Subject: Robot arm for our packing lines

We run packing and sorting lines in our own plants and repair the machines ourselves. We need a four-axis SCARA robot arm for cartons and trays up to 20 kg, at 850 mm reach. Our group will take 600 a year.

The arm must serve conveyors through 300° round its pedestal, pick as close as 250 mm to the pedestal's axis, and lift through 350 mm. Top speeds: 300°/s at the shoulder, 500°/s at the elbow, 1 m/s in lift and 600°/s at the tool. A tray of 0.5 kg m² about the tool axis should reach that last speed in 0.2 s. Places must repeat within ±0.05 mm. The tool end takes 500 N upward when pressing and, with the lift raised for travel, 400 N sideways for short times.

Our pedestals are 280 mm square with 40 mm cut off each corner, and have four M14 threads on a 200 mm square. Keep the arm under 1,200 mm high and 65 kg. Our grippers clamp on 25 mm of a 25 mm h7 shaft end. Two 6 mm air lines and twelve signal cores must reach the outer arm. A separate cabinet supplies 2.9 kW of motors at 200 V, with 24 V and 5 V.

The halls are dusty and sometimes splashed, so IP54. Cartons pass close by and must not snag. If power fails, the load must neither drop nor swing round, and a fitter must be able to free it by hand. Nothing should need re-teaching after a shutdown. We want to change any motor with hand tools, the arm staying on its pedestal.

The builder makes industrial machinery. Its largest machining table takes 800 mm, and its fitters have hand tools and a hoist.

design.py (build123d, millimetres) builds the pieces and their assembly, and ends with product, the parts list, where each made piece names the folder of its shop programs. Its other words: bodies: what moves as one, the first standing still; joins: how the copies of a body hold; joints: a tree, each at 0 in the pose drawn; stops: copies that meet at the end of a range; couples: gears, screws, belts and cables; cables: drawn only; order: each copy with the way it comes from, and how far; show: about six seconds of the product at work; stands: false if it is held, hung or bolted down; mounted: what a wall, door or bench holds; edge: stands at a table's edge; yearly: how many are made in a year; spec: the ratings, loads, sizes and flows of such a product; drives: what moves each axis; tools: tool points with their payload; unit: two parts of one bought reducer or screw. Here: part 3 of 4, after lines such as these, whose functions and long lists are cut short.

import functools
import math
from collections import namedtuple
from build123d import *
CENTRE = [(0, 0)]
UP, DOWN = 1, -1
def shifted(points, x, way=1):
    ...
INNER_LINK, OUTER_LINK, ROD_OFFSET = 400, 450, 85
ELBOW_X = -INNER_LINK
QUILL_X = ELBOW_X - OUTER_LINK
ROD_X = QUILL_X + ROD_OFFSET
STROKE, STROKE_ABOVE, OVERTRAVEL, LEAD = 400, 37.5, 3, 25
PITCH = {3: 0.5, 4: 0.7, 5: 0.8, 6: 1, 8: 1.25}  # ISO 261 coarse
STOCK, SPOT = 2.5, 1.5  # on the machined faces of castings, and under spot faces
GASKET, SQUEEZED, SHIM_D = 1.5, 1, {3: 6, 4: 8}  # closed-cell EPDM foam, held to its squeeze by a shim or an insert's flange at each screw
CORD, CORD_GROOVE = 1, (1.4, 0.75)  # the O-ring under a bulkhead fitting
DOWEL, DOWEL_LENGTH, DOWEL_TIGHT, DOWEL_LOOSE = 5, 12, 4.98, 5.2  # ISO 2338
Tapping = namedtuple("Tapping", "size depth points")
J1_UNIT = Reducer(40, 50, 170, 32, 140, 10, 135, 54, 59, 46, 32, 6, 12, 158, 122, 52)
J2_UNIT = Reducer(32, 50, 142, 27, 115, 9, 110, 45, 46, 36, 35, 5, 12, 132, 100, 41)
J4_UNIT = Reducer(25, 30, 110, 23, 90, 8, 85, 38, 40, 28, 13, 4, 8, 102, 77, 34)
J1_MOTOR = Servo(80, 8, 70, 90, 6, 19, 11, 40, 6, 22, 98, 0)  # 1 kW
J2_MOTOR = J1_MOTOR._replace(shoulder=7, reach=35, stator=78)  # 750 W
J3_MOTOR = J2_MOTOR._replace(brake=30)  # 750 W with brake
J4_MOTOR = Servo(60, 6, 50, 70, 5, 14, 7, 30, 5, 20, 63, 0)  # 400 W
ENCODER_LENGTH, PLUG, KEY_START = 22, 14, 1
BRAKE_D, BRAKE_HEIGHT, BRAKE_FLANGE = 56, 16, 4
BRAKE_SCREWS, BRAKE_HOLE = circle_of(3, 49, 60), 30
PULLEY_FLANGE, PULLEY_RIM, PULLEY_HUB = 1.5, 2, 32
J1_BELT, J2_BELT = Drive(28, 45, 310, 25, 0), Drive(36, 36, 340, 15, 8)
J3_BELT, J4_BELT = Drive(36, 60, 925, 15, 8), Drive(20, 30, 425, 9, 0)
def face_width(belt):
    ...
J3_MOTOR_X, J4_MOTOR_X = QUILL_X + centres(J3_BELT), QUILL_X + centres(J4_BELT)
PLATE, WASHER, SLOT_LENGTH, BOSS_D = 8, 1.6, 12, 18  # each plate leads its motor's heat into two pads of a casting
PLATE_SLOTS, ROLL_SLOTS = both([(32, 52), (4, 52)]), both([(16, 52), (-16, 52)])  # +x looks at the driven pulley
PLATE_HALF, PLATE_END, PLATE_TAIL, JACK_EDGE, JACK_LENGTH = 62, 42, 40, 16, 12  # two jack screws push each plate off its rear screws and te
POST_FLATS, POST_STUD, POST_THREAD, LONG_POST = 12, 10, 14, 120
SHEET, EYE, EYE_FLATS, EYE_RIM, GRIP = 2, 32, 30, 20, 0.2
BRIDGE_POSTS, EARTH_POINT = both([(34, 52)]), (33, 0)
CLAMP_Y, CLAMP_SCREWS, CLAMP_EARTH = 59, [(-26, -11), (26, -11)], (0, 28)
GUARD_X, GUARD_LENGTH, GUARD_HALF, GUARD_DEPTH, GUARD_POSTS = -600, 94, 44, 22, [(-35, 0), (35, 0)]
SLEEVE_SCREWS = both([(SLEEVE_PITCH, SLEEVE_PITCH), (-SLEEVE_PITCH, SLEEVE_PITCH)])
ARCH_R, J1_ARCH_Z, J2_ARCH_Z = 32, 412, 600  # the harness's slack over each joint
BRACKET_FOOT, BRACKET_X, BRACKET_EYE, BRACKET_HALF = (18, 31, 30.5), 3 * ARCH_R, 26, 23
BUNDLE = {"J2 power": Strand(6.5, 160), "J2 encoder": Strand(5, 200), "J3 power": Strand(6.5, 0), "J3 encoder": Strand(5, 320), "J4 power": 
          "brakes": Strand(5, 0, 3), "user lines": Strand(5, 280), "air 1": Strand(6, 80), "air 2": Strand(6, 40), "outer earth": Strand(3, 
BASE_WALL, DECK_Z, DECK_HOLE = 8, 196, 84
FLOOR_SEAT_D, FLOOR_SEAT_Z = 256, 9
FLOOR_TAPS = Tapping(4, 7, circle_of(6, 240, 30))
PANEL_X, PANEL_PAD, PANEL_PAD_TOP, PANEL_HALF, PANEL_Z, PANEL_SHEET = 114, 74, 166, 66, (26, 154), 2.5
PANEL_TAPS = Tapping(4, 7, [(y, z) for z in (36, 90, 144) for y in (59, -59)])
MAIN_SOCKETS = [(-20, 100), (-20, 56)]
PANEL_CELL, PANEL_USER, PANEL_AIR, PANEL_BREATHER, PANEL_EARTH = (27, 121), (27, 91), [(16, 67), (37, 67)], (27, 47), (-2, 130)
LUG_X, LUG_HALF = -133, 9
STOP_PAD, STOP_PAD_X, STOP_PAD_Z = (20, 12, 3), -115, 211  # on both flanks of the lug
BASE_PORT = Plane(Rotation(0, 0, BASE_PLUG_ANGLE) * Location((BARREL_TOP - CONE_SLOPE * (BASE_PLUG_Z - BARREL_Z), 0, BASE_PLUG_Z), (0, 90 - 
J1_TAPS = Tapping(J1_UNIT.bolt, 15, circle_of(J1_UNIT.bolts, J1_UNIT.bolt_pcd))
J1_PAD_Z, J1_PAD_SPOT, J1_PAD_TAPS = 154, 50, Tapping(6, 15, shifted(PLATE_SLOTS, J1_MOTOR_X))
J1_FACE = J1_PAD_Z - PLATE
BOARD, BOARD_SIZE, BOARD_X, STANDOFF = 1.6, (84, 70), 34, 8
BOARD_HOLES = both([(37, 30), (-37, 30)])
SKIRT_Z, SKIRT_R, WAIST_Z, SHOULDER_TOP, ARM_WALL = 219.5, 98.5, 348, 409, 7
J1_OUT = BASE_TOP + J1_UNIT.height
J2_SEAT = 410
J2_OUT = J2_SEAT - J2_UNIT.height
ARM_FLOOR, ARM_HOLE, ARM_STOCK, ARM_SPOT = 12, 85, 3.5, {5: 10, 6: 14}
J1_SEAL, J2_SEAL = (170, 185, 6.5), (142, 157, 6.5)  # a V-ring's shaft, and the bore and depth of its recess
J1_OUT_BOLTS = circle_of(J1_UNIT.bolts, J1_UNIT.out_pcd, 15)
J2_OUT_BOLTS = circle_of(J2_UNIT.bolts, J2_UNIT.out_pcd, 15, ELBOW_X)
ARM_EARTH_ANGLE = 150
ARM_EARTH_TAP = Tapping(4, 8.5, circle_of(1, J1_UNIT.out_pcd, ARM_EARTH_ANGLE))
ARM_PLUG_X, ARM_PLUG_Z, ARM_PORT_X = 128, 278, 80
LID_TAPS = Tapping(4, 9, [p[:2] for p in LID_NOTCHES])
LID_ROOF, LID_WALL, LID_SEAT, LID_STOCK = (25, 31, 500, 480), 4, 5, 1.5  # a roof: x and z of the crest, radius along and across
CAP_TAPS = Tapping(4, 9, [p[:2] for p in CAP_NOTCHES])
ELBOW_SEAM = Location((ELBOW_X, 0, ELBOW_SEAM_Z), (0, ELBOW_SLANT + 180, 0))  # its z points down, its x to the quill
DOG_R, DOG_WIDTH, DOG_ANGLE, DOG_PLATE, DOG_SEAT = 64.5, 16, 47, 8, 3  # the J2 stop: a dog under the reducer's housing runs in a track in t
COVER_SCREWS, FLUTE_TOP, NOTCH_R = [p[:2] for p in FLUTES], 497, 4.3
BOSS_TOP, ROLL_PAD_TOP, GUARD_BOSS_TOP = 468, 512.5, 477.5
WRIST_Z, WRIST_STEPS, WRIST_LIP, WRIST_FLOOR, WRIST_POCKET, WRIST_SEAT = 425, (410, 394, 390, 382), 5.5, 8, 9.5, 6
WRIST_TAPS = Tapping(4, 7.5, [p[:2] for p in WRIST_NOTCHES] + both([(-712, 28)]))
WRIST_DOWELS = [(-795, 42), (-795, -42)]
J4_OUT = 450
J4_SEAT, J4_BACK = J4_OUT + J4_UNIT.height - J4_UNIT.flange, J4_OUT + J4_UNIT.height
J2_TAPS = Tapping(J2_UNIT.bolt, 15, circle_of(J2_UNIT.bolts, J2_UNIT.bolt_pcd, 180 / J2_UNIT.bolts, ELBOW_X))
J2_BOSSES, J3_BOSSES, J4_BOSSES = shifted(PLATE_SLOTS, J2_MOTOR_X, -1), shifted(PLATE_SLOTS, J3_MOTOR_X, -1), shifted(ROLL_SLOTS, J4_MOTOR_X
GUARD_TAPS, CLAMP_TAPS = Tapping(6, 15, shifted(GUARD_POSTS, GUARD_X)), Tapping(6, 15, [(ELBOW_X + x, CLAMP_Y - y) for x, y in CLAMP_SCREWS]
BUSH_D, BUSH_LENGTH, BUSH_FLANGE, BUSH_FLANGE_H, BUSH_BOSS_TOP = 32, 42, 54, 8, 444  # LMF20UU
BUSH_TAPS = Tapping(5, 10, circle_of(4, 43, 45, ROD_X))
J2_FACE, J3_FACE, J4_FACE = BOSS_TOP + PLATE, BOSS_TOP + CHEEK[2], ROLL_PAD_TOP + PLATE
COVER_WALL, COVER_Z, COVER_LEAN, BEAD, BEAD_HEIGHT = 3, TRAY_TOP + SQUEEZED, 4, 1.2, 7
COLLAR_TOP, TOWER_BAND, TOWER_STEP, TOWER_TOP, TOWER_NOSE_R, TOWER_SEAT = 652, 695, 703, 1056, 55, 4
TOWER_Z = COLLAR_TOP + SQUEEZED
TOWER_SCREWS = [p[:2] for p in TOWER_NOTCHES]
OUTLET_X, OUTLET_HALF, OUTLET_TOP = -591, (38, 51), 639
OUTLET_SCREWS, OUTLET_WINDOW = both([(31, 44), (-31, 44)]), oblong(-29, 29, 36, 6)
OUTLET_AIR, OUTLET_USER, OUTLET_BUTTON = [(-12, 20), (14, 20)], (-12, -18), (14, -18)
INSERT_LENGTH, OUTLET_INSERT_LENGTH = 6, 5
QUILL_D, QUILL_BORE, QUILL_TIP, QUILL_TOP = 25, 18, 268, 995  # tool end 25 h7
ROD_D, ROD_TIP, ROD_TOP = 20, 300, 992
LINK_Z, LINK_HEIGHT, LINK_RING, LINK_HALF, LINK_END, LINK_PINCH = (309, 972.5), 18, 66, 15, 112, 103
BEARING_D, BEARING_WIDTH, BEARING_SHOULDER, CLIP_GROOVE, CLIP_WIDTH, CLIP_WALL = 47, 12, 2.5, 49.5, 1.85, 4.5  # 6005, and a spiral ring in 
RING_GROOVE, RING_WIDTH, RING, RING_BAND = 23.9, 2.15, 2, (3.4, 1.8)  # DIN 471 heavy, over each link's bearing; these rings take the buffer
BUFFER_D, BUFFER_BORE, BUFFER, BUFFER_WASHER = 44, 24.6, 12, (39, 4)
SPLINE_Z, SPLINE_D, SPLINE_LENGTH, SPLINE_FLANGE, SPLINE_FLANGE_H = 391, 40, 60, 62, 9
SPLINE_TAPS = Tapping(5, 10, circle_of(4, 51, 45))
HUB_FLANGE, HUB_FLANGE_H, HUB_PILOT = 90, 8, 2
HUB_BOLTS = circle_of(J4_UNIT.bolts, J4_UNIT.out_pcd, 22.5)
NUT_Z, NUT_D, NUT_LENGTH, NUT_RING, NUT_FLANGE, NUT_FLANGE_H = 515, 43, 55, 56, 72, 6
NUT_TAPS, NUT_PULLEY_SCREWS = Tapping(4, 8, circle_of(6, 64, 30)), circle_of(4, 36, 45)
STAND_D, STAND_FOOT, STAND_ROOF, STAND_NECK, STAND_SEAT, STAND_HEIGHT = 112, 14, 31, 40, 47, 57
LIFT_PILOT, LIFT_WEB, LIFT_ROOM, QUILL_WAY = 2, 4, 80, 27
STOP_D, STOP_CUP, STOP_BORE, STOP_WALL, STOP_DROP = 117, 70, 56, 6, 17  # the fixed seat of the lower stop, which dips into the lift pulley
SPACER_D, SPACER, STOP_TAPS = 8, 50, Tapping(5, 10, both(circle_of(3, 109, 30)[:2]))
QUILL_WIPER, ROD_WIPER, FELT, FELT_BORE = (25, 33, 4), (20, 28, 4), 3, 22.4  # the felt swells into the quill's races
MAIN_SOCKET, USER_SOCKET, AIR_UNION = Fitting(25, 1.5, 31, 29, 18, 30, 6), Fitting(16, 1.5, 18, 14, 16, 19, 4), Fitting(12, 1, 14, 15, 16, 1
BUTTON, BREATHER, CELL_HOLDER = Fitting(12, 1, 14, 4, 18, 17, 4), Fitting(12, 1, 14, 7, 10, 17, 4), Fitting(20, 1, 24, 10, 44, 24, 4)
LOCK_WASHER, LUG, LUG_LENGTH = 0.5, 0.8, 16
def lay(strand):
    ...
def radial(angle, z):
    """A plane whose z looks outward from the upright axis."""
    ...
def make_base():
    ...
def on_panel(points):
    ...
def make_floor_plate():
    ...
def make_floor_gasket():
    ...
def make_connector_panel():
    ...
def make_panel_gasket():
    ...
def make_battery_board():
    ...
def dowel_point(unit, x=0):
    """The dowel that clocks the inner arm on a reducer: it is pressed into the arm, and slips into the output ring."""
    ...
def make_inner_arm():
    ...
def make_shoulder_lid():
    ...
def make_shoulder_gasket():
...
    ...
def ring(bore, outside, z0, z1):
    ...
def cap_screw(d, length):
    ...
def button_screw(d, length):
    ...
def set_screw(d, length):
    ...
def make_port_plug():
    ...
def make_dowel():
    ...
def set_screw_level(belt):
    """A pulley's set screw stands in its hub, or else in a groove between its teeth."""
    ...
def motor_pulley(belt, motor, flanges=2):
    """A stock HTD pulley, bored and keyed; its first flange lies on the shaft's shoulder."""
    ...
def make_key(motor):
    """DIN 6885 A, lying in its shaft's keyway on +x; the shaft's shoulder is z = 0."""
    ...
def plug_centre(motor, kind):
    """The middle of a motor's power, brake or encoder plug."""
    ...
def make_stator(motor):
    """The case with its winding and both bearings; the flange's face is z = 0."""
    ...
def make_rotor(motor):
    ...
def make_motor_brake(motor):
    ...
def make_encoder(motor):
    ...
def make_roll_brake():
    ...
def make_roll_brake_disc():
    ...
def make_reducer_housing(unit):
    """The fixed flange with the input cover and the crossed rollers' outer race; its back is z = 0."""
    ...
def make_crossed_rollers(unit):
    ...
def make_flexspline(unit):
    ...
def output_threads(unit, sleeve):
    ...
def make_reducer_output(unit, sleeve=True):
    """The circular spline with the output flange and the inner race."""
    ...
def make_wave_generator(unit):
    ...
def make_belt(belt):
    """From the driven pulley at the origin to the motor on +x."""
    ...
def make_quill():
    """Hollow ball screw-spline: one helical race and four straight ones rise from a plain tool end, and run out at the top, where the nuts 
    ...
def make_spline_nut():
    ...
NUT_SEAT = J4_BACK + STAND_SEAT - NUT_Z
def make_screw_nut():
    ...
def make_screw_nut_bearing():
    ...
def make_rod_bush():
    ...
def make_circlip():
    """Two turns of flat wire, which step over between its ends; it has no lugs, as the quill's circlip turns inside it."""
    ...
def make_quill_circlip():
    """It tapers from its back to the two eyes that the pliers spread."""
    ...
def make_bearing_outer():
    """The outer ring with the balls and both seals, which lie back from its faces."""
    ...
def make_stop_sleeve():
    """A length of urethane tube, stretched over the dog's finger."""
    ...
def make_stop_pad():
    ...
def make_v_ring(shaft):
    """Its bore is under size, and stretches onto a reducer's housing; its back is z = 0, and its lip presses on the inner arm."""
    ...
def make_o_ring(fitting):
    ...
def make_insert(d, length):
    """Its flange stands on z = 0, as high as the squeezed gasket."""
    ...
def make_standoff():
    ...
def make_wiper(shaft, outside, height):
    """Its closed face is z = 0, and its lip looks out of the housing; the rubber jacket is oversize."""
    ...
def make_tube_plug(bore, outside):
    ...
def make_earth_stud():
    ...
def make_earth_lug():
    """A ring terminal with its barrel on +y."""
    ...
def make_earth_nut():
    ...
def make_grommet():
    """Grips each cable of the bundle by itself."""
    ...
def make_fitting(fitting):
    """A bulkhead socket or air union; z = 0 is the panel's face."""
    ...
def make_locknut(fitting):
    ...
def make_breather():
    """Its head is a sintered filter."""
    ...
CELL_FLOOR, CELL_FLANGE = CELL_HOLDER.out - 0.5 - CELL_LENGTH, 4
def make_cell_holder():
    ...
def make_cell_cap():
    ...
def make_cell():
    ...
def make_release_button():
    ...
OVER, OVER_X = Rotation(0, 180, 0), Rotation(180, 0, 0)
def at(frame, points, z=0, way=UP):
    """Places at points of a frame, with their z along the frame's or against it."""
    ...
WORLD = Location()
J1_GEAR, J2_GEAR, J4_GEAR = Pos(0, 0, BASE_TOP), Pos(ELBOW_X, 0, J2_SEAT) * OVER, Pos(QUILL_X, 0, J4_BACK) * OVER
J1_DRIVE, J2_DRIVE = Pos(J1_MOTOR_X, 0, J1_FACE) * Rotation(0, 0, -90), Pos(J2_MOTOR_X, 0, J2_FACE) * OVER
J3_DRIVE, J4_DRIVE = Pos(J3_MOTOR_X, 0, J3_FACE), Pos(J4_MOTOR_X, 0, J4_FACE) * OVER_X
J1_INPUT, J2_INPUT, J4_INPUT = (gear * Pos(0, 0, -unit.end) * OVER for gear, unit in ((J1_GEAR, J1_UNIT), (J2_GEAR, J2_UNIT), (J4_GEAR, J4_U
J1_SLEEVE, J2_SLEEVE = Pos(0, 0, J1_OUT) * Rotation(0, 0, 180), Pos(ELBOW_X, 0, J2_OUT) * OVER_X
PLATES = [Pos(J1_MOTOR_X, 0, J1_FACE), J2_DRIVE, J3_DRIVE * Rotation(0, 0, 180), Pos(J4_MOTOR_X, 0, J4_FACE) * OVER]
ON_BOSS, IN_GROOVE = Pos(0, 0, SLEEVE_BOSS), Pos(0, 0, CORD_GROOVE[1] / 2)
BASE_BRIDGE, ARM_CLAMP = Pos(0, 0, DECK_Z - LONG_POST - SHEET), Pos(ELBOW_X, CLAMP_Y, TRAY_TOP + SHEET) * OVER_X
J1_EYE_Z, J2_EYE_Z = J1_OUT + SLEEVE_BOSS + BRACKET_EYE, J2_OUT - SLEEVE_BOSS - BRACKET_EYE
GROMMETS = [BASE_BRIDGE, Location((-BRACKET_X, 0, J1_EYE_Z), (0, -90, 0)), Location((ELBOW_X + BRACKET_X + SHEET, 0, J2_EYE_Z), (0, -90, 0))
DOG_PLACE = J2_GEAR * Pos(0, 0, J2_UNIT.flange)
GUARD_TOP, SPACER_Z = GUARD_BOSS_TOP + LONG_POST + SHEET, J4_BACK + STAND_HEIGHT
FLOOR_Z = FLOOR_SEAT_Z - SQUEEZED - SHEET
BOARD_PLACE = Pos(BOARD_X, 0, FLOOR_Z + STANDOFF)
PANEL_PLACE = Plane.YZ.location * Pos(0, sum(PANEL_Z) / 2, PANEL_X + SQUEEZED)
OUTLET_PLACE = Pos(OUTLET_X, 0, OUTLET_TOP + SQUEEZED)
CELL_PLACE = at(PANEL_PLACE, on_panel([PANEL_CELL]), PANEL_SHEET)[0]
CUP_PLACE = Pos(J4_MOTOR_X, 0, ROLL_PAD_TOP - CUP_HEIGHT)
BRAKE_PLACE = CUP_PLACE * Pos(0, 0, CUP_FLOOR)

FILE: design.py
EARTHS = [BASE_BRIDGE * Pos(*EARTH_POINT, SHEET), ARM_CLAMP * Pos(*CLAMP_EARTH, SHEET) * Rotation(0, 0, -90), at(PANEL_PLACE, on_panel([PANEL_EARTH]), 0, DOWN)[0] * Rotation(0, 0, -90),
          Pos(*ARM_EARTH_TAP.points[0], J1_OUT + ARM_FLOOR + SPOT) * Rotation(0, 0, ARM_EARTH_ANGLE - 90)]
CAP_PLACE, UNDER = ELBOW_SEAM * Pos(0, 0, SQUEEZED), Pos(0, 0, -(GASKET + SQUEEZED) / 2)
QUILL = Pos(QUILL_X, 0, 0)
LINKS = [QUILL * Pos(0, 0, z) for z in LINK_Z]
COLLARS = [link * Pos(0, 0, BEARING_SHOULDER) * OVER_X for link in LINKS]
OVER_BEARING = [link * Pos(0, 0, BEARING_SHOULDER + BEARING_WIDTH) for link in LINKS]
FACING = Plane.XZ.location


def on_shaft(drive, motor):
    return drive * Pos(0, 0, motor.shoulder)


def belt_place(x, face, way, belt, motor, turn=0):
    middle = face + way * (belt_start(belt, motor) - face_width(belt) / 2)
    return Pos(x, 0, middle - belt.width / 2) * Rotation(0, 0, turn)


def jacks(plate, points):
    """The jack screws of a plate, with their tips on the shanks of its rear screws."""
    x = points[-1][0] - 3.01 - JACK_LENGTH
    return [plate * Pos(x, y, z) * Rotation(0, -90, 0) for y, z in jack_points(points)[1]]


def bulkheads(panel_points, outlet_points, z):
    """Places on the connector panel and on the outlet plate; z = 1 is the outer face, 0 the inner."""
    return at(PANEL_PLACE, on_panel(panel_points), z * PANEL_SHEET) + at(OUTLET_PLACE, outlet_points, z * SHEET)


if __name__ == "__main__":
    motor_plate, motor_pulley_36, cheek, long_post = make_motor_plate(), motor_pulley(J2_BELT, J2_MOTOR), make_motor_cheek(), make_long_post()
    sleeve, bracket, grommet, stop_pad, spacer = make_cable_sleeve(), make_harness_bracket(), make_grommet(), make_stop_pad(), ring(5.3, SPACER_D, 0, SPACER)
    link, collar, buffer, circlip, quill_circlip, dowel, plug = make_link(), make_collar(), ring(BUFFER_BORE, BUFFER_D, 0, BUFFER), make_circlip(), make_quill_circlip(), make_dowel(), make_port_plug()
    washer, shim, standoff, key = ring(6.4, 12, 0, WASHER), ring(4.05, SHIM_D[4], 0, SQUEEZED), make_standoff(), make_key(J1_MOTOR)
    earth_stud, lock_washer, earth_lug, earth_nut = make_earth_stud(), ring(4.3, 8, 0, LOCK_WASHER), make_earth_lug(), make_earth_nut()
    insert, small_insert = make_insert(4, INSERT_LENGTH), make_insert(3, OUTLET_INSERT_LENGTH)
    inner_ring, outer_ring = ring(QUILL_D, 32, 0, BEARING_WIDTH), make_bearing_outer()
    sockets = {f: (make_fitting(f), make_locknut(f), make_o_ring(f)) for f in (MAIN_SOCKET, USER_SOCKET, AIR_UNION)}
    drives = [(J1_DRIVE, J1_MOTOR, J1_BELT), (J2_DRIVE, J2_MOTOR, J2_BELT), (J3_DRIVE, J3_MOTOR, J3_BELT), (J4_DRIVE, J4_MOTOR, J4_BELT)]

    slot_washers = at(WORLD, J1_PAD_TAPS.points, J1_FACE, DOWN) + at(WORLD, J2_BOSSES, J2_FACE) + at(WORLD, J4_BOSSES, J4_FACE) + at(WORLD, J3_BOSSES, J3_FACE + PLATE)
    small_bulkheads = PANEL_AIR + [PANEL_BREATHER], OUTLET_AIR + [OUTLET_BUTTON]
    shims = (at(WORLD, FLOOR_TAPS.points, FLOOR_SEAT_Z - SQUEEZED) + at(PANEL_PLACE, on_panel(PANEL_TAPS.points), -SQUEEZED) + at(WORLD, LID_TAPS.points, SHOULDER_TOP) + at(ELBOW_SEAM, CAP_TAPS.points))

    assembly = Compound(children=[
        WORLD * make_base(),  # Base-1
        Pos(0, 0, FLOOR_Z) * make_floor_plate(),  # Floor plate-1
        Pos(0, 0, FLOOR_SEAT_Z) * UNDER * make_floor_gasket(),  # Floor gasket-1
        *[p * button_screw(4, 8) for p in at(WORLD, FLOOR_TAPS.points, FLOOR_Z, DOWN)],  # Floor screw
        *[p * standoff for p in at(WORLD, shifted(BOARD_HOLES, BOARD_X), FLOOR_Z)],  # Board standoff
        BOARD_PLACE * make_battery_board(),  # Battery board-1
        *[p * button_screw(3, 6) for p in at(BOARD_PLACE, BOARD_HOLES, BOARD)],  # Board screw
        PANEL_PLACE * make_connector_panel(),  # Connector panel-1
        PANEL_PLACE * UNDER * make_panel_gasket(),  # Panel gasket-1
        *[p * button_screw(4, 8) for p in at(PANEL_PLACE, on_panel(PANEL_TAPS.points), PANEL_SHEET)],  # Panel screw
        *[p * sockets[MAIN_SOCKET][0] for p in bulkheads(MAIN_SOCKETS[:1], [], 1)],  # Power socket
        *[p * sockets[MAIN_SOCKET][0] for p in bulkheads(MAIN_SOCKETS[1:], [], 1)],  # Encoder socket
        *[p * sockets[MAIN_SOCKET][1] for p in bulkheads(MAIN_SOCKETS, [], 0)],  # Socket nut
        *[p * sockets[USER_SOCKET][0] for p in bulkheads([PANEL_USER], [OUTLET_USER], 1)],  # User socket
        *[p * sockets[USER_SOCKET][1] for p in bulkheads([PANEL_USER], [OUTLET_USER], 0)],  # User socket nut
        *[p * sockets[AIR_UNION][0] for p in bulkheads(PANEL_AIR, OUTLET_AIR, 1)],  # Air union
        *[p * sockets[AIR_UNION][1] for p in bulkheads(*small_bulkheads, 0)],  # Bulkhead nut
        *[p * IN_GROOVE * sockets[MAIN_SOCKET][2] for p in bulkheads(MAIN_SOCKETS, [], 1)],  # Large O-ring
        *[p * IN_GROOVE * sockets[USER_SOCKET][2] for p in bulkheads([PANEL_USER], [OUTLET_USER], 1)],  # Middle O-ring
        *[p * IN_GROOVE * sockets[AIR_UNION][2] for p in bulkheads(*small_bulkheads, 1)],  # Small O-ring
        *[p * make_breather() for p in bulkheads([PANEL_BREATHER], [], 1)],  # Breather
        CELL_PLACE * make_cell_holder(),  # Cell holder-1
        CELL_PLACE * IN_GROOVE * make_o_ring(CELL_HOLDER),  # Holder O-ring-1
        CELL_PLACE * Pos(0, 0, -PANEL_SHEET) * make_locknut(CELL_HOLDER),  # Holder nut-1
        CELL_PLACE * Pos(0, 0, CELL_FLOOR) * make_cell(),  # Backup cell-1
        CELL_PLACE * make_cell_cap(),  # Cell cap-1
        *[FACING * Pos(STOP_PAD_X, STOP_PAD_Z, z) * stop_pad for z in (LUG_HALF, -LUG_HALF - STOP_PAD[2])],  # Stop pad
        *[p * shim for p in shims],  # Shim
        BASE_PORT.location * plug,  # Port plug-1
        radial(0, ARM_PLUG_Z).location * Pos(0, 0, ARM_PLUG_X - 1.5) * plug,  # Port plug-2

        J1_GEAR * make_reducer_housing(J1_UNIT),  # J1 reducer housing-1
        J1_GEAR * make_flexspline(J1_UNIT),  # J1 flexspline-1
        J1_GEAR * make_crossed_rollers(J1_UNIT),  # J1 crossed rollers-1
        J1_GEAR * make_reducer_output(J1_UNIT),  # J1 reducer output-1
        J1_GEAR * make_wave_generator(J1_UNIT),  # J1 wave generator-1
        *[p * cap_screw(6, 45) for p in at(J1_GEAR, J1_TAPS.points, J1_UNIT.flange)],  # J1 ring screw
        J1_INPUT * make_j1_input_pulley(),  # J1 input pulley-1
        J1_INPUT * Pos(0, 0, J1_COLLAR + face_width(J1_BELT)) * make_pulley_flange(),  # Pulley flange-1
        *[p * button_screw(3, 35) for p in at(J1_INPUT, pulley_screws(J1_UNIT), J1_COLLAR + face_width(J1_BELT) + PULLEY_FLANGE)],  # J1 pulley screw
        belt_place(0, J1_FACE, UP, J1_BELT, J1_MOTOR, 180) * make_belt(J1_BELT),  # J1 belt-1
        J1_DRIVE * make_stator(J1_MOTOR),  # J1 stator-1
        J1_DRIVE * make_rotor(J1_MOTOR),  # J1 rotor-1
        J1_DRIVE * make_encoder(J1_MOTOR),  # J1 encoder-1
        on_shaft(J1_DRIVE, J1_MOTOR) * motor_pulley(J1_BELT, J1_MOTOR, flanges=1),  # J1 motor pulley-1

        WORLD * make_inner_arm(),  # Inner arm-1
        J1_GEAR * make_v_ring(J1_SEAL[0]),  # J1 seal-1
        J2_GEAR * make_v_ring(J2_SEAL[0]),  # J2 seal-1
        *[p * cap_screw(6, 25) for p in at(WORLD, J1_OUT_BOLTS, J1_OUT + ARM_FLOOR)],  # J1 output screw
        *[p * cap_screw(5, 20) for p in at(WORLD, J2_OUT_BOLTS, J2_OUT - ARM_FLOOR, DOWN)],  # J2 output screw
        *[p * dowel for p in at(WORLD, dowel_point(J1_UNIT), J1_OUT - DOWEL_LENGTH / 2) + at(WORLD, dowel_point(J2_UNIT, ELBOW_X), J2_OUT - DOWEL_LENGTH / 2)],  # Dowel
        Pos(0, 0, SHOULDER_TOP + SQUEEZED) * make_shoulder_lid(),  # Shoulder lid-1
        Pos(0, 0, SHOULDER_TOP + SQUEEZED) * UNDER * make_shoulder_gasket(),  # Shoulder gasket-1
        *[p * cap_screw(4, 12) for p in at(WORLD, LID_TAPS.points, SHOULDER_TOP + SQUEEZED + LID_SEAT)],  # Shoulder lid screw
        CAP_PLACE * make_elbow_lid(),  # Elbow lid-1
        CAP_PLACE * UNDER * make_elbow_gasket(),  # Elbow gasket-1
        *[p * button_screw(4, 12) for p in at(CAP_PLACE, CAP_TAPS.points, LID_SEAT - 1)],  # Elbow lid screw

        J2_GEAR * Rotation(0, 0, 180 / J2_UNIT.bolts) * make_reducer_housing(J2_UNIT),  # J2 reducer housing-1
        J2_GEAR * make_flexspline(J2_UNIT),  # J2 flexspline-1
        J2_GEAR * make_crossed_rollers(J2_UNIT),  # J2 crossed rollers-1
        J2_GEAR * make_reducer_output(J2_UNIT),  # J2 reducer output-1
        J2_GEAR * make_wave_generator(J2_UNIT),  # J2 wave generator-1
        *[p * cap_screw(5, 40) for p in at(WORLD, J2_TAPS.points[:4] + J2_TAPS.points[8:], J2_SEAT - J2_UNIT.flange, DOWN) + at(DOG_PLACE, DOG_SCREWS, DOG_SEAT)],  # J2 ring screw
        DOG_PLACE * make_stop_dog(),  # Stop dog-1
        DOG_PLACE * Pos(0, 0, DOG_PLATE) * make_stop_sleeve(),  # Stop sleeve-1
        J2_INPUT * make_j2_input_pulley(),  # J2 input pulley-1
        *[p * button_screw(3, 30) for p in at(J2_INPUT, pulley_screws(J2_UNIT), J2_COLLAR + face_width(J2_BELT))],  # J2 pulley screw
        belt_place(ELBOW_X, J2_FACE, DOWN, J2_BELT, J2_MOTOR) * make_belt(J2_BELT),  # J2 belt-1
        J2_DRIVE * make_stator(J2_MOTOR),  # J2 stator-1
        J2_DRIVE * make_rotor(J2_MOTOR),  # J2 rotor-1
        J2_DRIVE * make_encoder(J2_MOTOR),  # J2 encoder-1

        WORLD * make_outer_arm(),  # Outer arm-1
        J3_DRIVE * make_stator(J3_MOTOR),  # J3 stator-1
        J3_DRIVE * make_rotor(J3_MOTOR),  # J3 rotor-1
        J3_DRIVE * make_motor_brake(J3_MOTOR),  # J3 brake-1
        J3_DRIVE * make_encoder(J3_MOTOR),  # J3 encoder-1
        belt_place(QUILL_X, J3_FACE, UP, J3_BELT, J3_MOTOR) * make_belt(J3_BELT),  # J3 belt-1
        QUILL * Pos(0, 0, J4_BACK) * make_nut_bracket(),  # Nut bracket-1
        QUILL * Pos(0, 0, NUT_Z) * make_screw_nut(),  # Screw nut-1
        QUILL * Pos(0, 0, NUT_Z) * make_screw_nut_bearing(),  # Screw nut bearing-1
        *[p * cap_screw(4, 12) for p in at(QUILL, NUT_TAPS.points, NUT_Z + NUT_SEAT + NUT_FLANGE_H)],  # Nut flange screw
        QUILL * Pos(0, 0, NUT_Z + NUT_LENGTH) * make_lift_pulley(),  # Lift pulley-1
        *[p * button_screw(5, 12) for p in at(QUILL, NUT_PULLEY_SCREWS, NUT_Z + NUT_LENGTH + LIFT_WEB)],  # Lift pulley screw
        *[p * spacer for p in at(QUILL, STOP_TAPS.points, SPACER_Z)],  # Stop spacer
        QUILL * Pos(0, 0, SPACER_Z + SPACER - STOP_DROP) * make_stop_seat(),  # Stop seat-1
        *[p * cap_screw(5, 65) for p in at(QUILL, STOP_TAPS.points, SPACER_Z + SPACER + STOP_WALL)],  # Stop seat screw
        Pos(GUARD_X, 0, GUARD_TOP) * OVER_X * make_belt_guard(),  # Belt guard-1
        *[p * button_screw(6, 12) for p in at(WORLD, GUARD_TAPS.points, GUARD_TOP)],  # Guard screw

        *[p * motor_plate for p in PLATES[:3]],  # Motor plate
        *[p * cap_screw(6, 16) for drive, motor, _ in drives[:3] for p in at(drive, motor_bolts(motor), -motor.flange, DOWN)],  # Motor screw
        *[on_shaft(drive, motor) * motor_pulley_36 for drive, motor, _ in drives[1:3]],  # Motor pulley
        *[on_shaft(drive, motor) * key for drive, motor, _ in drives[:3]],  # Motor key
        *[on_shaft(drive, motor) * radial(90, set_screw_level(belt)).location * Pos(0, 0, motor.shaft / 2 + 5.99) * set_screw(4, 6) for drive, motor, belt in drives],  # Pulley set screw
        *[p * set_screw(4, JACK_LENGTH) for plate, points in zip(PLATES, [PLATE_SLOTS] * 3 + [ROLL_SLOTS]) for p in jacks(plate, points)],  # Jack screw
        *[Pos((front[0] + rear[0]) / 2, front[1], BOSS_TOP) * cheek for front, rear in zip(J3_BOSSES, J3_BOSSES[2:])],  # Motor cheek
        *[p * long_post for p in at(WORLD, BRIDGE_POSTS, DECK_Z, DOWN) + at(WORLD, GUARD_TAPS.points, GUARD_BOSS_TOP)],  # Long post
        *[p * washer for p in slot_washers],  # Slot washer
        *[p * Pos(0, 0, WASHER) * cap_screw(6, 20) for p in slot_washers[:12]],  # Slot screw
        *[p * Pos(0, 0, WASHER) * cap_screw(6, 120) for p in slot_washers[12:]],  # Cheek screw

        J4_GEAR * make_reducer_housing(J4_UNIT),  # J4 reducer housing-1
        J4_GEAR * make_flexspline(J4_UNIT),  # J4 flexspline-1
        J4_GEAR * make_crossed_rollers(J4_UNIT),  # J4 crossed rollers-1
        J4_GEAR * make_reducer_output(J4_UNIT, sleeve=False),  # J4 reducer output-1
        J4_GEAR * make_wave_generator(J4_UNIT),  # J4 wave generator-1
        *[p * cap_screw(4, 45) for p in at(QUILL, STAND_BOLTS, J4_BACK + STAND_FOOT)],  # J4 ring screw
        J4_INPUT * make_j4_input_pulley(),  # J4 input pulley-1
        *[p * button_screw(3, 16) for p in at(J4_INPUT, pulley_screws(J4_UNIT), J4_COLLAR + face_width(J4_BELT))],  # J4 pulley screw
        belt_place(QUILL_X, J4_FACE, DOWN, J4_BELT, J4_MOTOR) * make_belt(J4_BELT),  # J4 belt-1
        J4_DRIVE * make_stator(J4_MOTOR),  # J4 stator-1
        J4_DRIVE * make_rotor(J4_MOTOR),  # J4 rotor-1
        J4_DRIVE * make_encoder(J4_MOTOR),  # J4 encoder-1
        on_shaft(J4_DRIVE, J4_MOTOR) * make_key(J4_MOTOR),  # J4 motor key-1
        on_shaft(J4_DRIVE, J4_MOTOR) * motor_pulley(J4_BELT, J4_MOTOR),  # J4 motor pulley-1
        PLATES[3] * make_roll_motor_plate(),  # Roll motor plate-1
        *[p * cap_screw(5, 25) for p in at(J4_DRIVE, motor_bolts(J4_MOTOR), -J4_MOTOR.flange, DOWN)],  # Roll motor screw
        CUP_PLACE * make_brake_cup(),  # Brake cup-1
        BRAKE_PLACE * make_roll_brake(),  # J4 brake-1
        BRAKE_PLACE * make_roll_brake_disc(),  # J4 brake disc-1
        *[p * cap_screw(3, 10) for p in at(BRAKE_PLACE, BRAKE_SCREWS, BRAKE_FLANGE)],  # Brake screw
        QUILL * Pos(0, 0, J4_OUT - HUB_HEIGHT) * make_spline_hub(),  # Spline hub-1
        *[p * cap_screw(4, 16) for p in at(QUILL, HUB_BOLTS, J4_OUT - HUB_FLANGE_H, DOWN)],  # Hub screw
        QUILL * Pos(0, 0, SPLINE_Z) * make_spline_nut(),  # Spline nut-1
        *[p * cap_screw(5, 12) for p in at(QUILL, SPLINE_TAPS.points, SPLINE_Z + 5.4, DOWN)],  # Spline nut screw

        WORLD * make_wrist_housing(),  # Wrist housing-1
        *[p * dowel for p in at(WORLD, WRIST_DOWELS, WRIST_Z - DOWEL_LENGTH / 2)],  # Dowel
        *[p * cap_screw(4, 12) for p in at(WORLD, WRIST_TAPS.points, WRIST_Z - WRIST_SEAT, DOWN)],  # Wrist screw
        QUILL * Pos(0, 0, WRIST_STEPS[-1] + QUILL_WIPER[2]) * make_quill_felt(),  # Quill felt-1
        QUILL * Pos(0, 0, WRIST_STEPS[-1] + QUILL_WIPER[2]) * OVER * make_wiper(*QUILL_WIPER),  # Quill wiper-1
        Pos(ROD_X, 0, WRIST_STEPS[-1] + ROD_WIPER[2]) * OVER * make_wiper(*ROD_WIPER),  # Rod wiper-1
        Pos(ROD_X, 0, WRIST_Z - BUSH_FLANGE_H) * make_rod_bush(),  # Rod bush-1
        *[p * cap_screw(5, 16) for p in at(WORLD, BUSH_TAPS.points, WRIST_Z - BUSH_FLANGE_H, DOWN)],  # Bush screw
        QUILL * Pos(0, 0, QUILL_TIP) * make_quill(),  # Quill-1
        Pos(ROD_X, 0, ROD_TIP) * make_guide_rod(),  # Guide rod-1
        QUILL * Pos(0, 0, QUILL_TOP) * make_tube_plug(QUILL_BORE, QUILL_D),  # Quill plug-1
        *[p * link for p in LINKS],  # Link
        *[p * Pos(0, 0, BEARING_SHOULDER) * inner_ring for p in LINKS],  # Link bearing inner
        *[p * Pos(0, 0, BEARING_SHOULDER) * outer_ring for p in LINKS],  # Link bearing outer
        *[p * Pos(0, 0, 0.05) * circlip for p in OVER_BEARING],  # Circlip
        *[p * quill_circlip for p in OVER_BEARING],  # Quill circlip
        *[p * FACING * Pos(LINK_PINCH, LINK_HEIGHT / 2, LINK_HALF - LINK_SINK) * cap_screw(5, 20) for p in LINKS],  # Link screw
        *[p * FACING * Pos(ROD_OFFSET, LINK_HEIGHT / 2, ROD_D / 2 + 5) * set_screw(5, 5) for p in LINKS],  # Link set screw
        *[p * collar for p in COLLARS],  # Collar
        *[p * FACING * Pos(*COLLAR_SCREW[0], COLLAR_SEAT) * cap_screw(4, 16) for p in COLLARS],  # Collar screw
        OVER_BEARING[0] * Pos(0, 0, RING) * ring(QUILL_D, BUFFER_WASHER[0], 0, BUFFER_WASHER[1]),  # Buffer washer-1
        *[p * buffer for p in (OVER_BEARING[0] * Pos(0, 0, RING + BUFFER_WASHER[1]), COLLARS[1] * Pos(0, 0, COLLAR_TOP_Z))],  # Buffer

        *[p * sleeve for p in (J1_SLEEVE, J2_SLEEVE)],  # Cable sleeve
        *[p * ON_BOSS * bracket for p in (J1_SLEEVE, J2_SLEEVE)],  # Harness bracket
        *[p * cap_screw(4, 30) for s in (J1_SLEEVE, J2_SLEEVE) for p in at(s * ON_BOSS, SLEEVE_SCREWS[:2], SHEET) + at(s * ON_BOSS, SLEEVE_SCREWS[2:])],  # Sleeve screw
        BASE_BRIDGE * make_harness_bridge(),  # Harness bridge-1
        ARM_CLAMP * make_harness_plate(),  # Harness plate-1
        *[p * cap_screw(6, 12) for p in at(BASE_BRIDGE, BRIDGE_POSTS, 0, DOWN) + at(ARM_CLAMP, CLAMP_SCREWS, 0, DOWN)],  # Bridge screw
        *[p * Pos(0, 0, -sheet) * earth_stud for p, sheet in zip(EARTHS, (SHEET, SHEET, PANEL_SHEET))],  # Earth stud
        *[p * lock_washer for p in EARTHS],  # Earth washer
        *[p * Pos(0, 0, LOCK_WASHER) * earth_lug for p in EARTHS],  # Earth lug
        *[p * Pos(0, 0, LOCK_WASHER + LUG) * earth_nut for p in EARTHS[:3]],  # Earth nut
        EARTHS[3] * Pos(0, 0, LOCK_WASHER + LUG) * cap_screw(4, 8),  # Earth screw-1
        *[p * grommet for p in GROMMETS],  # Grommet

        WORLD * make_main_cover(),  # Main cover-1
        Pos(0, 0, COVER_Z) * make_cover_frame(),  # Cover frame-1
        Pos(0, 0, COVER_Z) * UNDER * make_cover_gasket(),  # Cover gasket-1
        *[p * insert for p in at(WORLD, COVER_SCREWS, COVER_Z, DOWN) + at(WORLD, TOWER_SCREWS, COLLAR_TOP)],  # Insert
        *[p * cap_screw(4, 35) for p in at(WORLD, COVER_SCREWS, FLUTE_TOP, DOWN)],  # Cover screw
        WORLD * make_quill_cover(),  # Quill cover-1
        Pos(0, 0, TOWER_Z) * UNDER * make_tower_gasket(),  # Tower gasket-1
        *[p * cap_screw(4, 10) for p in at(WORLD, TOWER_SCREWS, TOWER_Z + TOWER_SEAT)],  # Quill cover screw
        OUTLET_PLACE * make_outlet_plate(),  # Outlet plate-1
        OUTLET_PLACE * UNDER * make_outlet_gasket(),  # Outlet gasket-1
        *[p * small_insert for p in at(OUTLET_PLACE, OUTLET_SCREWS, -SQUEEZED)],  # Outlet insert
        *[p * button_screw(3, 8) for p in at(OUTLET_PLACE, OUTLET_SCREWS, SHEET)],  # Outlet screw
        OUTLET_PLACE * Pos(*OUTLET_BUTTON, SHEET) * make_release_button(),  # Brake release button-1
    ])


# ================================================================ the harness
def cable(d, finish, *corners):
    """A cable along corners (body, x, y, z), bent round each at a little over three diameters, or at the radius that follows them."""
    points = [Vector(c[1:4]) for c in corners]
    ways = [(b - a).normalized() for a, b in zip(points, points[1:])]
    through = [(corners[0][0], points[0], ways[0])]
    for (body, _, _, _, *radius), point, before, after in zip(corners[1:], points[1:], ways, ways[1:]):
        back = max([3.2 * d, *radius]) * math.tan(math.radians(before.get_angle(after)) / 2)
        bend = [(body, point - before * back, before), (body, point + after * back, after)] if back > 0.5 else [(body, point, after)]
        through += [step for step in bend if (step[1] - through[-1][1]).length > 0.5]
    through.append((corners[-1][0], points[-1], ways[-1]))
    return {"d": d, "finish": finish, "through": [[body, [round(v, 2) for v in point], [round(v, 3) for v in way]] for body, point, way in through]}


def on_body(body, *points):
    return [(body, *p) for p in points]


def riser(name, base_points, entry_z):
    """The corners from the base up through J1, over the arch under the shoulder lid and down to the grommet at the beam's mouth."""
    u, v = lay(BUNDLE[name])
    crest, far = J1_ARCH_Z + u, -2 * ARCH_R - u
    return on_body("base", *base_points, (u, v, entry_z), (u, v, DECK_Z - LONG_POST + 5)) + on_body("inner arm", (u, v, crest, ARCH_R + u), (far, v, crest, ARCH_R + u), (far, v, J1_EYE_Z + u, ARCH_R - u))


def trunk(name, finish, base_points, entry_z, exit_z, arm_points):
    """From the base up through J1, along the beam, up through J2, over the arch under the main cover and on to its end in the outer arm."""
    u, v = lay(BUNDLE[name])
    high, low, x, crest, span = J1_EYE_Z + u, J2_EYE_Z + u, ELBOW_X + u, J2_ARCH_Z - v, CLAMP_Y / 2 - v
    return cable(BUNDLE[name].d, finish, *riser(name, base_points, entry_z),
                 *on_body("inner arm", (-BRACKET_X - 40, v, high), (ELBOW_X + BRACKET_X + 40, v, low), (x, v, low, ARCH_R - u)),
                 *on_body("outer arm", (x, v, crest, span), (x, CLAMP_Y - v, crest, span), (x, CLAMP_Y - v, exit_z), *arm_points))


def plug_face(drive, motor, kind, way):
    """Where a cable that comes from way meets a motor's plug."""
    return tuple((drive * Pos(plug_centre(motor, kind))).position + Vector(way) * PLUG / 2)

def to_plug(drive, motor, kind, z):
    """From the level z straight up or down into a motor's plug."""
    way = UP if z > plug_face(drive, motor, kind, (0, 0, 0))[2] else DOWN
    x, y, face = plug_face(drive, motor, kind, (0, 0, way))
    return [(x, y, z), (x, y, face)]


def from_panel(place, fitting, dy=0, dz=0, drop=None):
    y, z, x = place[0] + dy, place[1] + dz, PANEL_X + SQUEEZED + PANEL_SHEET - fitting.inside
    return [(x, y, z), (x - 20, y, z)] + ([(48, y / 2, drop)] if drop else [])


def from_board(port, z):
    x, y = BOARD_X + port[0], port[1]
    return [(x, y, FLOOR_Z + STANDOFF + BOARD), (x, y, z)]


def to_roll_motor(kind, z):
    """Between the J3 motor's cheek and the tray's wall, well under the J3 belt."""
    corner, plug = to_plug(J4_DRIVE, J4_MOTOR, kind, z)
    return [(ELBOW_X - 36, 40, z), (J3_MOTOR_X + 18, SIDE_Y + 2, z), (J3_MOTOR_X - 52, SIDE_Y + 2, z), (corner[0] + 48, corner[1], z), corner, plug]


def from_outlet(point, fitting, dy=0):
    x, y = OUTLET_X + point[0], point[1] + dy
    return [(x, y, OUTLET_TOP + SQUEEZED + SHEET - fitting.inside), (x, y, LOOP_Z)]


def to_outlet(point, fitting, low, rise_x, high, loop):
    """Up and along the outside of the J3 belt, then over its guard in a loop that lets the outlet plate be lifted out."""
    return [(ELBOW_X - 36, 40, low), (rise_x, SIDE_Y, low), (rise_x, SIDE_Y, high), (loop[0], SIDE_Y, LOOP_Z), (*loop, LOOP_Z), *from_outlet(point, fitting)[::-1]]


def to_lug(stud, *points):
    """Points in the frame of an earth terminal, above the barrel of its lug."""
    return [tuple((stud * Pos(x, y, z + LOCK_WASHER + 2)).position) for x, y, z in (*points, (0, LUG_LENGTH, 0))]


POWER, SIGNAL, BRAKE, AIR, EARTH = "#e06a10 rubber", "#6a4fa3 rubber", "black rubber", "#2a6fd6 plastic", "green-yellow plastic"
SIDE_Y, LOOP_Z = PLATE_HALF + 4, GUARD_TOP + 6.5
INNER_EARTH_V, INNER_EARTH_Z = lay(BUNDLE["inner earth"])[1], J1_EYE_Z + lay(BUNDLE["inner earth"])[0]
J3_BRAKE_PLUG = Vector(plug_face(J3_DRIVE, J3_MOTOR, "brake", (0, -1, 0))) + Vector(5, 0, 0)
J4_BRAKE_LEAD = (BRAKE_PLACE * Pos(BRAKE_D / 2 - 1, 0, BRAKE_HEIGHT / 2)).position
CELL_TAG = (CELL_PLACE * Pos(0, 0, -CELL_HOLDER.inside)).position


# ================================================================ the product
def copies(name, first, last=None):
    """Copies 1 to first, or first to last."""
    return [f"{name}-{k}" for k in (range(first, last + 1) if last else range(1, first + 1))]


def one(*names):
    return [f"{name}-1" for name in names]


def made(name, material, finish, **more):
    return {name: {"folder": name.lower().replace(" ", "_"), "material": material, "finish": finish, **more}}


def bought(what, *names, **more):
    return {name: {"bought": what, **more} for name in names}


def threads(taps, face, way, male=False, pitch=None):
    return [{"male": male, "d": taps.size, "pitch": pitch or PITCH[taps.size], "from": [x, y, face], "to": [x, y, face + way * taps.depth]} for x, y in taps.points]


def reducer_pieces(axis, unit, grams, sleeve=True):
    what = f"hollow-shaft strain wave reducer, size {unit.size}, {unit.ratio}:1, with crossed-roller output bearing and seals, for {axis}"
    steel = {"material": "steel", "finish": "steel"}
    return {**bought(what, f"{axis} reducer housing", grams=round(0.42 * grams), material="steel", finish="blackened steel"),
            **bought(what, f"{axis} flexspline", f"{axis} crossed rollers", **steel),
            **bought(what, f"{axis} reducer output", grams=round(0.34 * grams), **steel, threads=[t for taps in output_threads(unit, sleeve) for t in threads(taps, unit.height, DOWN)]),
            **bought(what, f"{axis} wave generator", grams=round(0.18 * grams), **steel, threads=threads(Tapping(3, 9, pulley_screws(unit)), -unit.end, UP))}


def servo_pieces(axis, rating, stator, rotor, brake=0):
    what = f"AC servo motor with {'24 V 11 W spring-applied brake, ' if brake else ''}23-bit multi-turn absolute encoder and thermal sensor, 200 V {rating}, for {axis}"
    return {**bought(what, f"{axis} stator", grams=stator, material="aluminium", finish="#26282b paint"), **bought(what, f"{axis} rotor", grams=rotor, material="steel", finish="steel"),
            **bought(what, f"{axis} encoder", grams=130, material="PBT-GF30", finish="black plastic"), **(bought(what, f"{axis} brake", grams=brake, material="steel", finish="#4a4d52 paint") if brake else {})}


def fitting_pieces(what, name, fitting, grams, finish="nickel"):
    return bought(what, name, grams=grams, material="brass", finish=finish, threads=threads(Tapping(fitting.thread, fitting.inside, CENTRE), 0, DOWN, True, fitting.pitch))


def locknut_pieces(name, fitting):
    return bought(f"locknut M{fitting.thread}x{fitting.pitch}", name, material="brass", finish="nickel", threads=threads(Tapping(fitting.thread, fitting.nut, CENTRE), 0, DOWN, False, fitting.pitch))


def insert_pieces(name, d, length):
    return bought(f"flanged knurled heat-set insert M{d}x{length}", name, material="brass", finish="brass", threads=threads(Tapping(d, length + SQUEEZED, CENTRE), SQUEEZED, DOWN))


def pulley_pieces(name, belt, motor, flanges="two flanges"):
    z, outside = set_screw_level(belt), motor.shaft / 2 + 6
    return bought(f"timing pulley HTD {belt.driver}-5M-{belt.width}, {flanges}, {motor.shaft} H7 bore with keyway and set screw thread", name, material="aluminium", finish="aluminium",
                  threads=[{"male": False, "d": 4, "pitch": PITCH[4], "from": [0, outside, z], "to": [0, motor.shaft / 2, z]}])


def reducer(axis):
    return one(*(f"{axis} {part}" for part in ("reducer housing", "flexspline", "crossed rollers", "reducer output", "wave generator")))


def put(names, way=None, travel=40):
    way = {UP: [0, 0, 1], DOWN: [0, 0, -1]}.get(way, way) if not isinstance(way, list) else way
    return {"put": names, **({"from": way, "travel": travel} if way else {})}


def way_of(plane):
    return [round(v, 4) for v in plane.z_dir]


def input_group(axis, way, more=()):
    return [put(reducer(axis)), *[put([part], way) for part in one(f"{axis} input pulley", *more)], put(copies(f"{axis} pulley screw", 6), way)]


def hook_on(belt):
    return {"put": [belt], "in_place": "threaded"}


def motor_group(axis, k, way, pulley, key_side, screw_side, jack_side, more=(), then=()):
    return {"group": f"{axis} motor", "steps": [
        put(one(f"{axis} stator", f"{axis} rotor", f"{axis} encoder", *more)), put([f"Motor key-{k}"], key_side), put([pulley], way), put([f"Pulley set screw-{k}"], screw_side),
        put([f"Motor plate-{k}"], way, 50), put(copies("Motor screw", 4 * k - 3, 4 * k), -way, 150), put(copies("Jack screw", 2 * k - 1, 2 * k), jack_side), *then]}


def clamp_group(name, plate, k, way, grommet):
    return {"group": name, "steps": [put([plate]), put([f"Earth stud-{k}"], -way), *[put([part], way) for part in (f"Earth washer-{k}", f"Earth lug-{k}", f"Earth nut-{k}", grommet)]]}


def slot_steps(k, way, travel=120):
    return [put(copies("Slot washer", 4 * k - 3, 4 * k), way, travel), put(copies("Slot screw", 4 * k - 3, 4 * k), way, travel)]


def hinge(name, on, moves, x, z, **more):
    return {"name": name, "type": "hinge", "on": on, "moves": moves, "at": [x, 0, z], "axis": [0, 0, 1], **more}


WHITE, TEAL, CAST, ALLOY = "#eeeeec paint", "#23909b paint", "aluminium A356", "aluminium 6061-T6"
SCREW_SPLINE = f"ball screw spline {QUILL_D} mm, lead {LEAD}, hollow, with rotary screw nut and flanged spline nut"
ROLL_BRAKE = "spring-applied holding brake 24 V 6 W, 0.6 N m"
NITRILE, URETHANE = {"material": "rubber NBR", "finish": "black rubber"}, {"material": "TPU", "finish": "#dcdcd8 rubber"}
RIGHT, LEFT, NEAR, FAR = [1, 0, 0], [-1, 0, 0], [0, -1, 0], [0, 1, 0]
SEAM_WAY = way_of(Plane(ELBOW_SEAM))

product = {
    "name": "Four-axis SCARA robot, 20 kg, 850 mm",
    "yearly": 600,
    "pieces": {
        **made("Base", CAST, WHITE), **made("Inner arm", CAST, WHITE), **made("Outer arm", CAST, WHITE), **made("Shoulder lid", CAST, WHITE), **made("Elbow lid", CAST, WHITE),
        **made("Wrist housing", ALLOY, TEAL), **made("Main cover", "PC-ABS V0", "#eeeeec plastic"), **made("Quill cover", "PC-ABS V0", "#eeeeec plastic"),
        **made("Cover frame", "PC-ABS V0", "#eeeeec plastic"),
        **made("Floor plate", "aluminium 5052-H32", "aluminium"), **made("Connector panel", "steel DC01", WHITE), **made("Outlet plate", "steel DC01", WHITE),
        **{k: v for name in ("Floor gasket", "Panel gasket", "Shoulder gasket", "Elbow gasket", "Cover gasket", "Tower gasket", "Outlet gasket") for k, v in made(name, "foam", "#55585a rubber").items()},
        **{k: v for name in ("J1 input pulley", "J2 input pulley", "J4 input pulley", "Lift pulley", "Motor plate", "Roll motor plate", "Motor cheek", "Brake cup", "Spline hub", "Nut bracket", "Link")
           for k, v in made(name, ALLOY, "aluminium").items()},
        **made("Pulley flange", "aluminium 5052-H32", "aluminium"), **made("Belt guard", "aluminium 5052-H32", "aluminium"),
        **made("Stop seat", "aluminium 7075-T6", "aluminium"), **made("Stop dog", "steel C45", "zinc steel"),
        **made("Long post", "free-cutting steel 11SMnPb30", "zinc steel", threads=threads(Tapping(6, POST_STUD - 2, CENTRE), -2, DOWN, True) + threads(POST_TAP, LONG_POST, DOWN)),
        **made("Collar", "stainless steel 303", "stainless steel"), **made("Quill felt", "felt", "grey felt"), **made("Guide rod", "hardened shaft steel", "chrome"),
        **made("Cable sleeve", "acetal (POM)", "white plastic"), **{k: v for name in ("Harness bracket", "Harness bridge", "Harness plate") for k, v in made(name, "steel DC01", "zinc steel").items()},
        **made("Battery board", "FR4", "green"),
        **reducer_pieces("J1", J1_UNIT, 7700), **reducer_pieces("J2", J2_UNIT, 4500), **reducer_pieces("J4", J4_UNIT, 2100, sleeve=False),
        **servo_pieces("J1", "1 kW, 3.2 N m", 2250, 700), **servo_pieces("J2", "750 W, 2.4 N m", 1700, 550),
        **servo_pieces("J3", "750 W, 2.4 N m", 1700, 580, 650), **servo_pieces("J4", "400 W, 1.27 N m", 820, 250),
        **bought(ROLL_BRAKE, "J4 brake", grams=170, material="steel", finish="blackened steel"), **bought(ROLL_BRAKE, "J4 brake disc", grams=30, material="steel", finish="steel"),
        **{k: v for axis, belt in (("J1", J1_BELT), ("J2", J2_BELT), ("J3", J3_BELT), ("J4", J4_BELT))
           for k, v in bought(f"timing belt HTD {belt.length}-5M-{belt.width}", f"{axis} belt", material="rubber", finish="black rubber").items()},
        **pulley_pieces("J1 motor pulley", J1_BELT, J1_MOTOR, "one flange"), **pulley_pieces("Motor pulley", J2_BELT, J2_MOTOR), **pulley_pieces("J4 motor pulley", J4_BELT, J4_MOTOR),
        **bought(f"urethane buffer ring {BUFFER_D}x{BUFFER_BORE}x{BUFFER}, 90 Shore A", "Buffer", **URETHANE), **bought("urethane tube 15x20, 90 Shore A, cut to length", "Stop sleeve", **URETHANE),
        **bought("self-adhesive urethane bumper {}x{}x{}".format(*STOP_PAD), "Stop pad", **URETHANE),
        **bought(f"external circlip DIN 471 {QUILL_D}x{RING}, heavy", "Quill circlip", material="spring steel", finish="blackened steel"),
        **bought("plain washer DIN 433 {}x{}x{}".format(QUILL_D, *BUFFER_WASHER), "Buffer washer", material="stainless steel 304", finish="stainless steel"),
        **bought(f"spacer tube {SPACER_D}x5.3x{SPACER}", "Stop spacer", material="steel", finish="zinc steel"),
        **bought(SCREW_SPLINE, "Quill", grams=1210, material="steel", finish="chrome"), **bought(SCREW_SPLINE, "Spline nut", grams=480, material="steel", finish="steel"),
        **bought(SCREW_SPLINE, "Screw nut", grams=340, material="steel", finish="steel", threads=threads(Tapping(5, 10, NUT_PULLEY_SCREWS), NUT_LENGTH, DOWN)),
        **bought(SCREW_SPLINE, "Screw nut bearing", grams=190, material="steel", finish="steel"),
        **bought("flanged linear ball bushing LMF20UU", "Rod bush", grams=180, material="steel", finish="steel"),
        **bought("BEARING 6005", "Link bearing inner", "Link bearing outer"),
        **bought(f"internal spiral retaining ring 47x1.75 without lugs, {CLIP_WALL} wide, for the groove of a DIN 472 circlip", "Circlip", material="spring steel", finish="blackened steel", flexible=True),
        **bought("V-ring seal VL-170 NBR", "J1 seal", **NITRILE), **bought("V-ring seal VL-140 NBR", "J2 seal", **NITRILE),
        **bought("wiper seal {}x{}x{} NBR".format(*QUILL_WIPER), "Quill wiper", **NITRILE), **bought("wiper seal {}x{}x{} NBR".format(*ROD_WIPER), "Rod wiper", **NITRILE),
        **{k: v for name, fitting in (("Large O-ring", MAIN_SOCKET), ("Middle O-ring", USER_SOCKET), ("Small O-ring", AIR_UNION), ("Holder O-ring", CELL_HOLDER)) for k, v in bought(f"ORING {fitting.thread + 1}x{CORD}", name).items()},
        **bought(f"shim ring DIN 988 4x{SHIM_D[4]}x{SQUEEZED}", "Shim", material="stainless steel 304", finish="stainless steel"),
        **bought(f"slit cable grommet with strain relief, {len(BUNDLE)} ways, for a {EYE} x {EYE_FLATS} mm double-D hole", "Grommet", material="rubber", finish="black rubber"),
        **bought(f"barbed push-in plug for a {QUILL_BORE} mm bore", "Quill plug", material="LDPE", finish="black plastic"),
        **bought("STUD M4x12", "Earth stud"), **bought("serrated lock washer DIN 6798 A 4.3", "Earth washer", material="spring steel", finish="zinc steel"),
        **bought("crimp ring lug M4, 1.5 mm2", "Earth lug", material="copper", finish="tin"), **bought("ISO4032 M4", "Earth nut"), **bought("ISO4762 M4x8", "Earth screw"),
        **bought("parallel key DIN 6885 A 6x6x22", "Motor key", material="steel", finish="steel"), **bought("parallel key DIN 6885 A 5x5x20", "J4 motor key", material="steel", finish="steel"),
        **fitting_pieces("circular power socket, 26 poles, 250 V 10 A, 20 A peak, keyed, plug-in contact insert, IP67", "Power socket", MAIN_SOCKET, 110),
        **fitting_pieces("circular signal socket, 12 poles, keyed, plug-in contact insert, IP67", "Encoder socket", MAIN_SOCKET, 100),
        **fitting_pieces("M12 signal feed-through, 12 poles, A-coded on both sides, IP67", "User socket", USER_SOCKET, 25), **fitting_pieces("push-in bulkhead union for 6 mm air tube", "Air union", AIR_UNION, 18),
        **locknut_pieces("Socket nut", MAIN_SOCKET), **locknut_pieces("User socket nut", USER_SOCKET), **locknut_pieces("Bulkhead nut", AIR_UNION), **locknut_pieces("Holder nut", CELL_HOLDER),
        **fitting_pieces("momentary push button, two changeover poles, 24 V 2 A, keyed plug at its back, IP67", "Brake release button", BUTTON, 12),
        **fitting_pieces("breather with sintered filter, IP54", "Breather", BREATHER, 10),
        **bought("panel-mount holder for one AA cell, with sprung contacts, IP67", "Cell holder", material="PA6-GF30", finish="black plastic",
                 threads=threads(Tapping(CELL_HOLDER.thread, CELL_HOLDER.inside, CENTRE), 0, DOWN, True, CELL_HOLDER.pitch)
                 + threads(Tapping(CELL_HOLDER.thread, CELL_HOLDER.out - 1 - CELL_FLANGE, CENTRE), CELL_FLANGE, UP, True, CELL_HOLDER.pitch)),
        **bought("sealed screw cap of the cell's holder", "Cell cap", material="PA6-GF30", finish="black plastic",
                 threads=threads(Tapping(CELL_HOLDER.thread, CELL_HOLDER.out - CELL_FLANGE, CENTRE), CELL_FLANGE, UP, False, CELL_HOLDER.pitch)),
        **bought("primary cell ER14505, 3.6 V 2.4 Ah", "Backup cell", grams=18, material="steel", finish="#6a4fa3 plastic"),
        **bought(f"blind self-clinching standoff M3x{STANDOFF}, knurled", "Board standoff", material="steel", finish="zinc steel", threads=threads(Tapping(3, STANDOFF - SHEET, CENTRE), STANDOFF, DOWN)),
        **insert_pieces("Insert", 4, INSERT_LENGTH), **insert_pieces("Outlet insert", 3, OUTLET_INSERT_LENGTH),
        **bought(f"ISO2338 {DOWEL}x{DOWEL_LENGTH}", "Dowel"), **bought("ISO7089 M6", "Slot washer"), **bought("ISO10642 M6x10", "Port plug"),
        **bought("ISO4026 M4x6", "Pulley set screw"), **bought(f"ISO4026 M4x{JACK_LENGTH}", "Jack screw"), **bought("ISO4026 M5x5", "Link set screw"),
        **bought("ISO7380 M3x6", "Board screw"), **bought("ISO7380 M3x8", "Outlet screw"), **bought("ISO7380 M4x8", "Floor screw", "Panel screw"), **bought("ISO7380 M4x12", "Elbow lid screw"),
        **bought("ISO4762 M3x10", "Brake screw"), **bought("ISO7380 M3x16", "J4 pulley screw"), **bought("ISO7380 M3x30", "J2 pulley screw"), **bought("ISO7380 M3x35", "J1 pulley screw"),
        **bought("ISO4762 M4x12", "Shoulder lid screw", "Nut flange screw", "Wrist screw"), **bought("ISO4762 M4x10", "Quill cover screw"), **bought("ISO4762 M4x16", "Hub screw", "Collar screw"),
        **bought("ISO4762 M4x30", "Sleeve screw"), **bought("ISO4762 M4x35", "Cover screw"), **bought("ISO4762 M4x45", "J4 ring screw"),
        **bought("ISO7380 M5x12", "Lift pulley screw"), **bought("ISO4762 M5x12", "Spline nut screw"), **bought("ISO4762 M5x16", "Bush screw"), **bought("ISO4762 M5x20", "J2 output screw", "Link screw"),
        **bought("ISO4762 M5x25", "Roll motor screw"), **bought("ISO4762 M5x40", "J2 ring screw"), **bought("ISO4762 M5x65", "Stop seat screw"),
        **bought("ISO7380 M6x12", "Guard screw"), **bought("ISO4762 M6x12", "Bridge screw"), **bought("ISO4762 M6x16", "Motor screw"), **bought("ISO4762 M6x20", "Slot screw"),
        **bought("ISO4762 M6x25", "J1 output screw"), **bought("ISO4762 M6x45", "J1 ring screw"), **bought("ISO4762 M6x120", "Cheek screw"),
    },
    "bodies": {
        "base": ["Base-1"],
        "J1 rotor": one("J1 rotor", "J1 motor pulley", "Motor key", "Pulley set screw"),
        "J1 input": one("J1 wave generator", "J1 input pulley", "Pulley flange") + copies("J1 pulley screw", 6),
        "inner arm": [*one("Inner arm", "J1 reducer output", "J2 reducer output", "Earth screw", "Shoulder lid", "Shoulder gasket", "Elbow lid", "Elbow gasket"), "Port plug-2", *copies("Dowel", 2),
                      *copies("J1 output screw", 12), *copies("J2 output screw", 12), *copies("Shoulder lid screw", 5), *copies("Elbow lid screw", 2),
                      *copies("Cable sleeve", 2), *copies("Harness bracket", 2), *copies("Sleeve screw", 8), *copies("Grommet", 2, 3), *copies("Shim", 13, 19), "Earth washer-4", "Earth lug-4"],
        "outer arm": [*one("Outer arm", "Wrist housing", "Main cover", "Cover frame", "Cover gasket", "Quill cover", "Tower gasket", "Outlet plate", "Outlet gasket", "Brake release button", "Nut bracket", "Screw nut bearing",
                           "Roll motor plate", "Brake cup", "J3 brake", "J4 brake", "Quill wiper", "Quill felt", "Rod wiper", "Rod bush", "J2 seal", "Stop dog", "Stop sleeve", "Stop seat", "Belt guard", "Harness plate"),
                      *one(*(f"{axis} {part}" for axis in ("J2", "J4") for part in ("reducer housing", "flexspline", "crossed rollers"))),
                      *one(*(f"{axis} {part}" for axis in ("J2", "J3", "J4") for part in ("stator", "encoder", "belt"))),
                      *copies("J2 ring screw", 12), *copies("J4 ring screw", 8), *copies("Nut flange screw", 6), *copies("Motor plate", 2, 3), *copies("Motor screw", 5, 12), *copies("Jack screw", 3, 8), *copies("Motor cheek", 2),
                      *copies("Long post", 3, 4), *copies("Guard screw", 2), *copies("Slot washer", 5, 16), *copies("Slot screw", 5, 12), *copies("Cheek screw", 4), *copies("Roll motor screw", 4), *copies("Brake screw", 3),
                      *copies("Stop spacer", 4), *copies("Stop seat screw", 4), *copies("Dowel", 3, 4), *copies("Wrist screw", 4), *copies("Bush screw", 4), *copies("Bridge screw", 3, 4), "Grommet-4",
                      "Earth stud-2", "Earth washer-2", "Earth lug-2", "Earth nut-2", *copies("Insert", 15), *copies("Cover screw", 10),
                      *copies("Quill cover screw", 5), *copies("Outlet insert", 4), *copies("Outlet screw", 4), "User socket-2", "User socket nut-2", *copies("Air union", 3, 4), *copies("Bulkhead nut", 4, 6),
                      "Middle O-ring-2", *copies("Small O-ring", 4, 6)],
        "J2 rotor": ["J2 rotor-1", "Motor pulley-1", "Motor key-2", "Pulley set screw-2"],
        "J2 input": one("J2 wave generator", "J2 input pulley") + copies("J2 pulley screw", 6),
        "J3 rotor": ["J3 rotor-1", "Motor pulley-2", "Motor key-3", "Pulley set screw-3"],
        "screw nut": one("Screw nut", "Lift pulley") + copies("Lift pulley screw", 4),
        "J4 rotor": one("J4 rotor", "J4 motor pulley", "J4 motor key", "J4 brake disc") + ["Pulley set screw-4"],
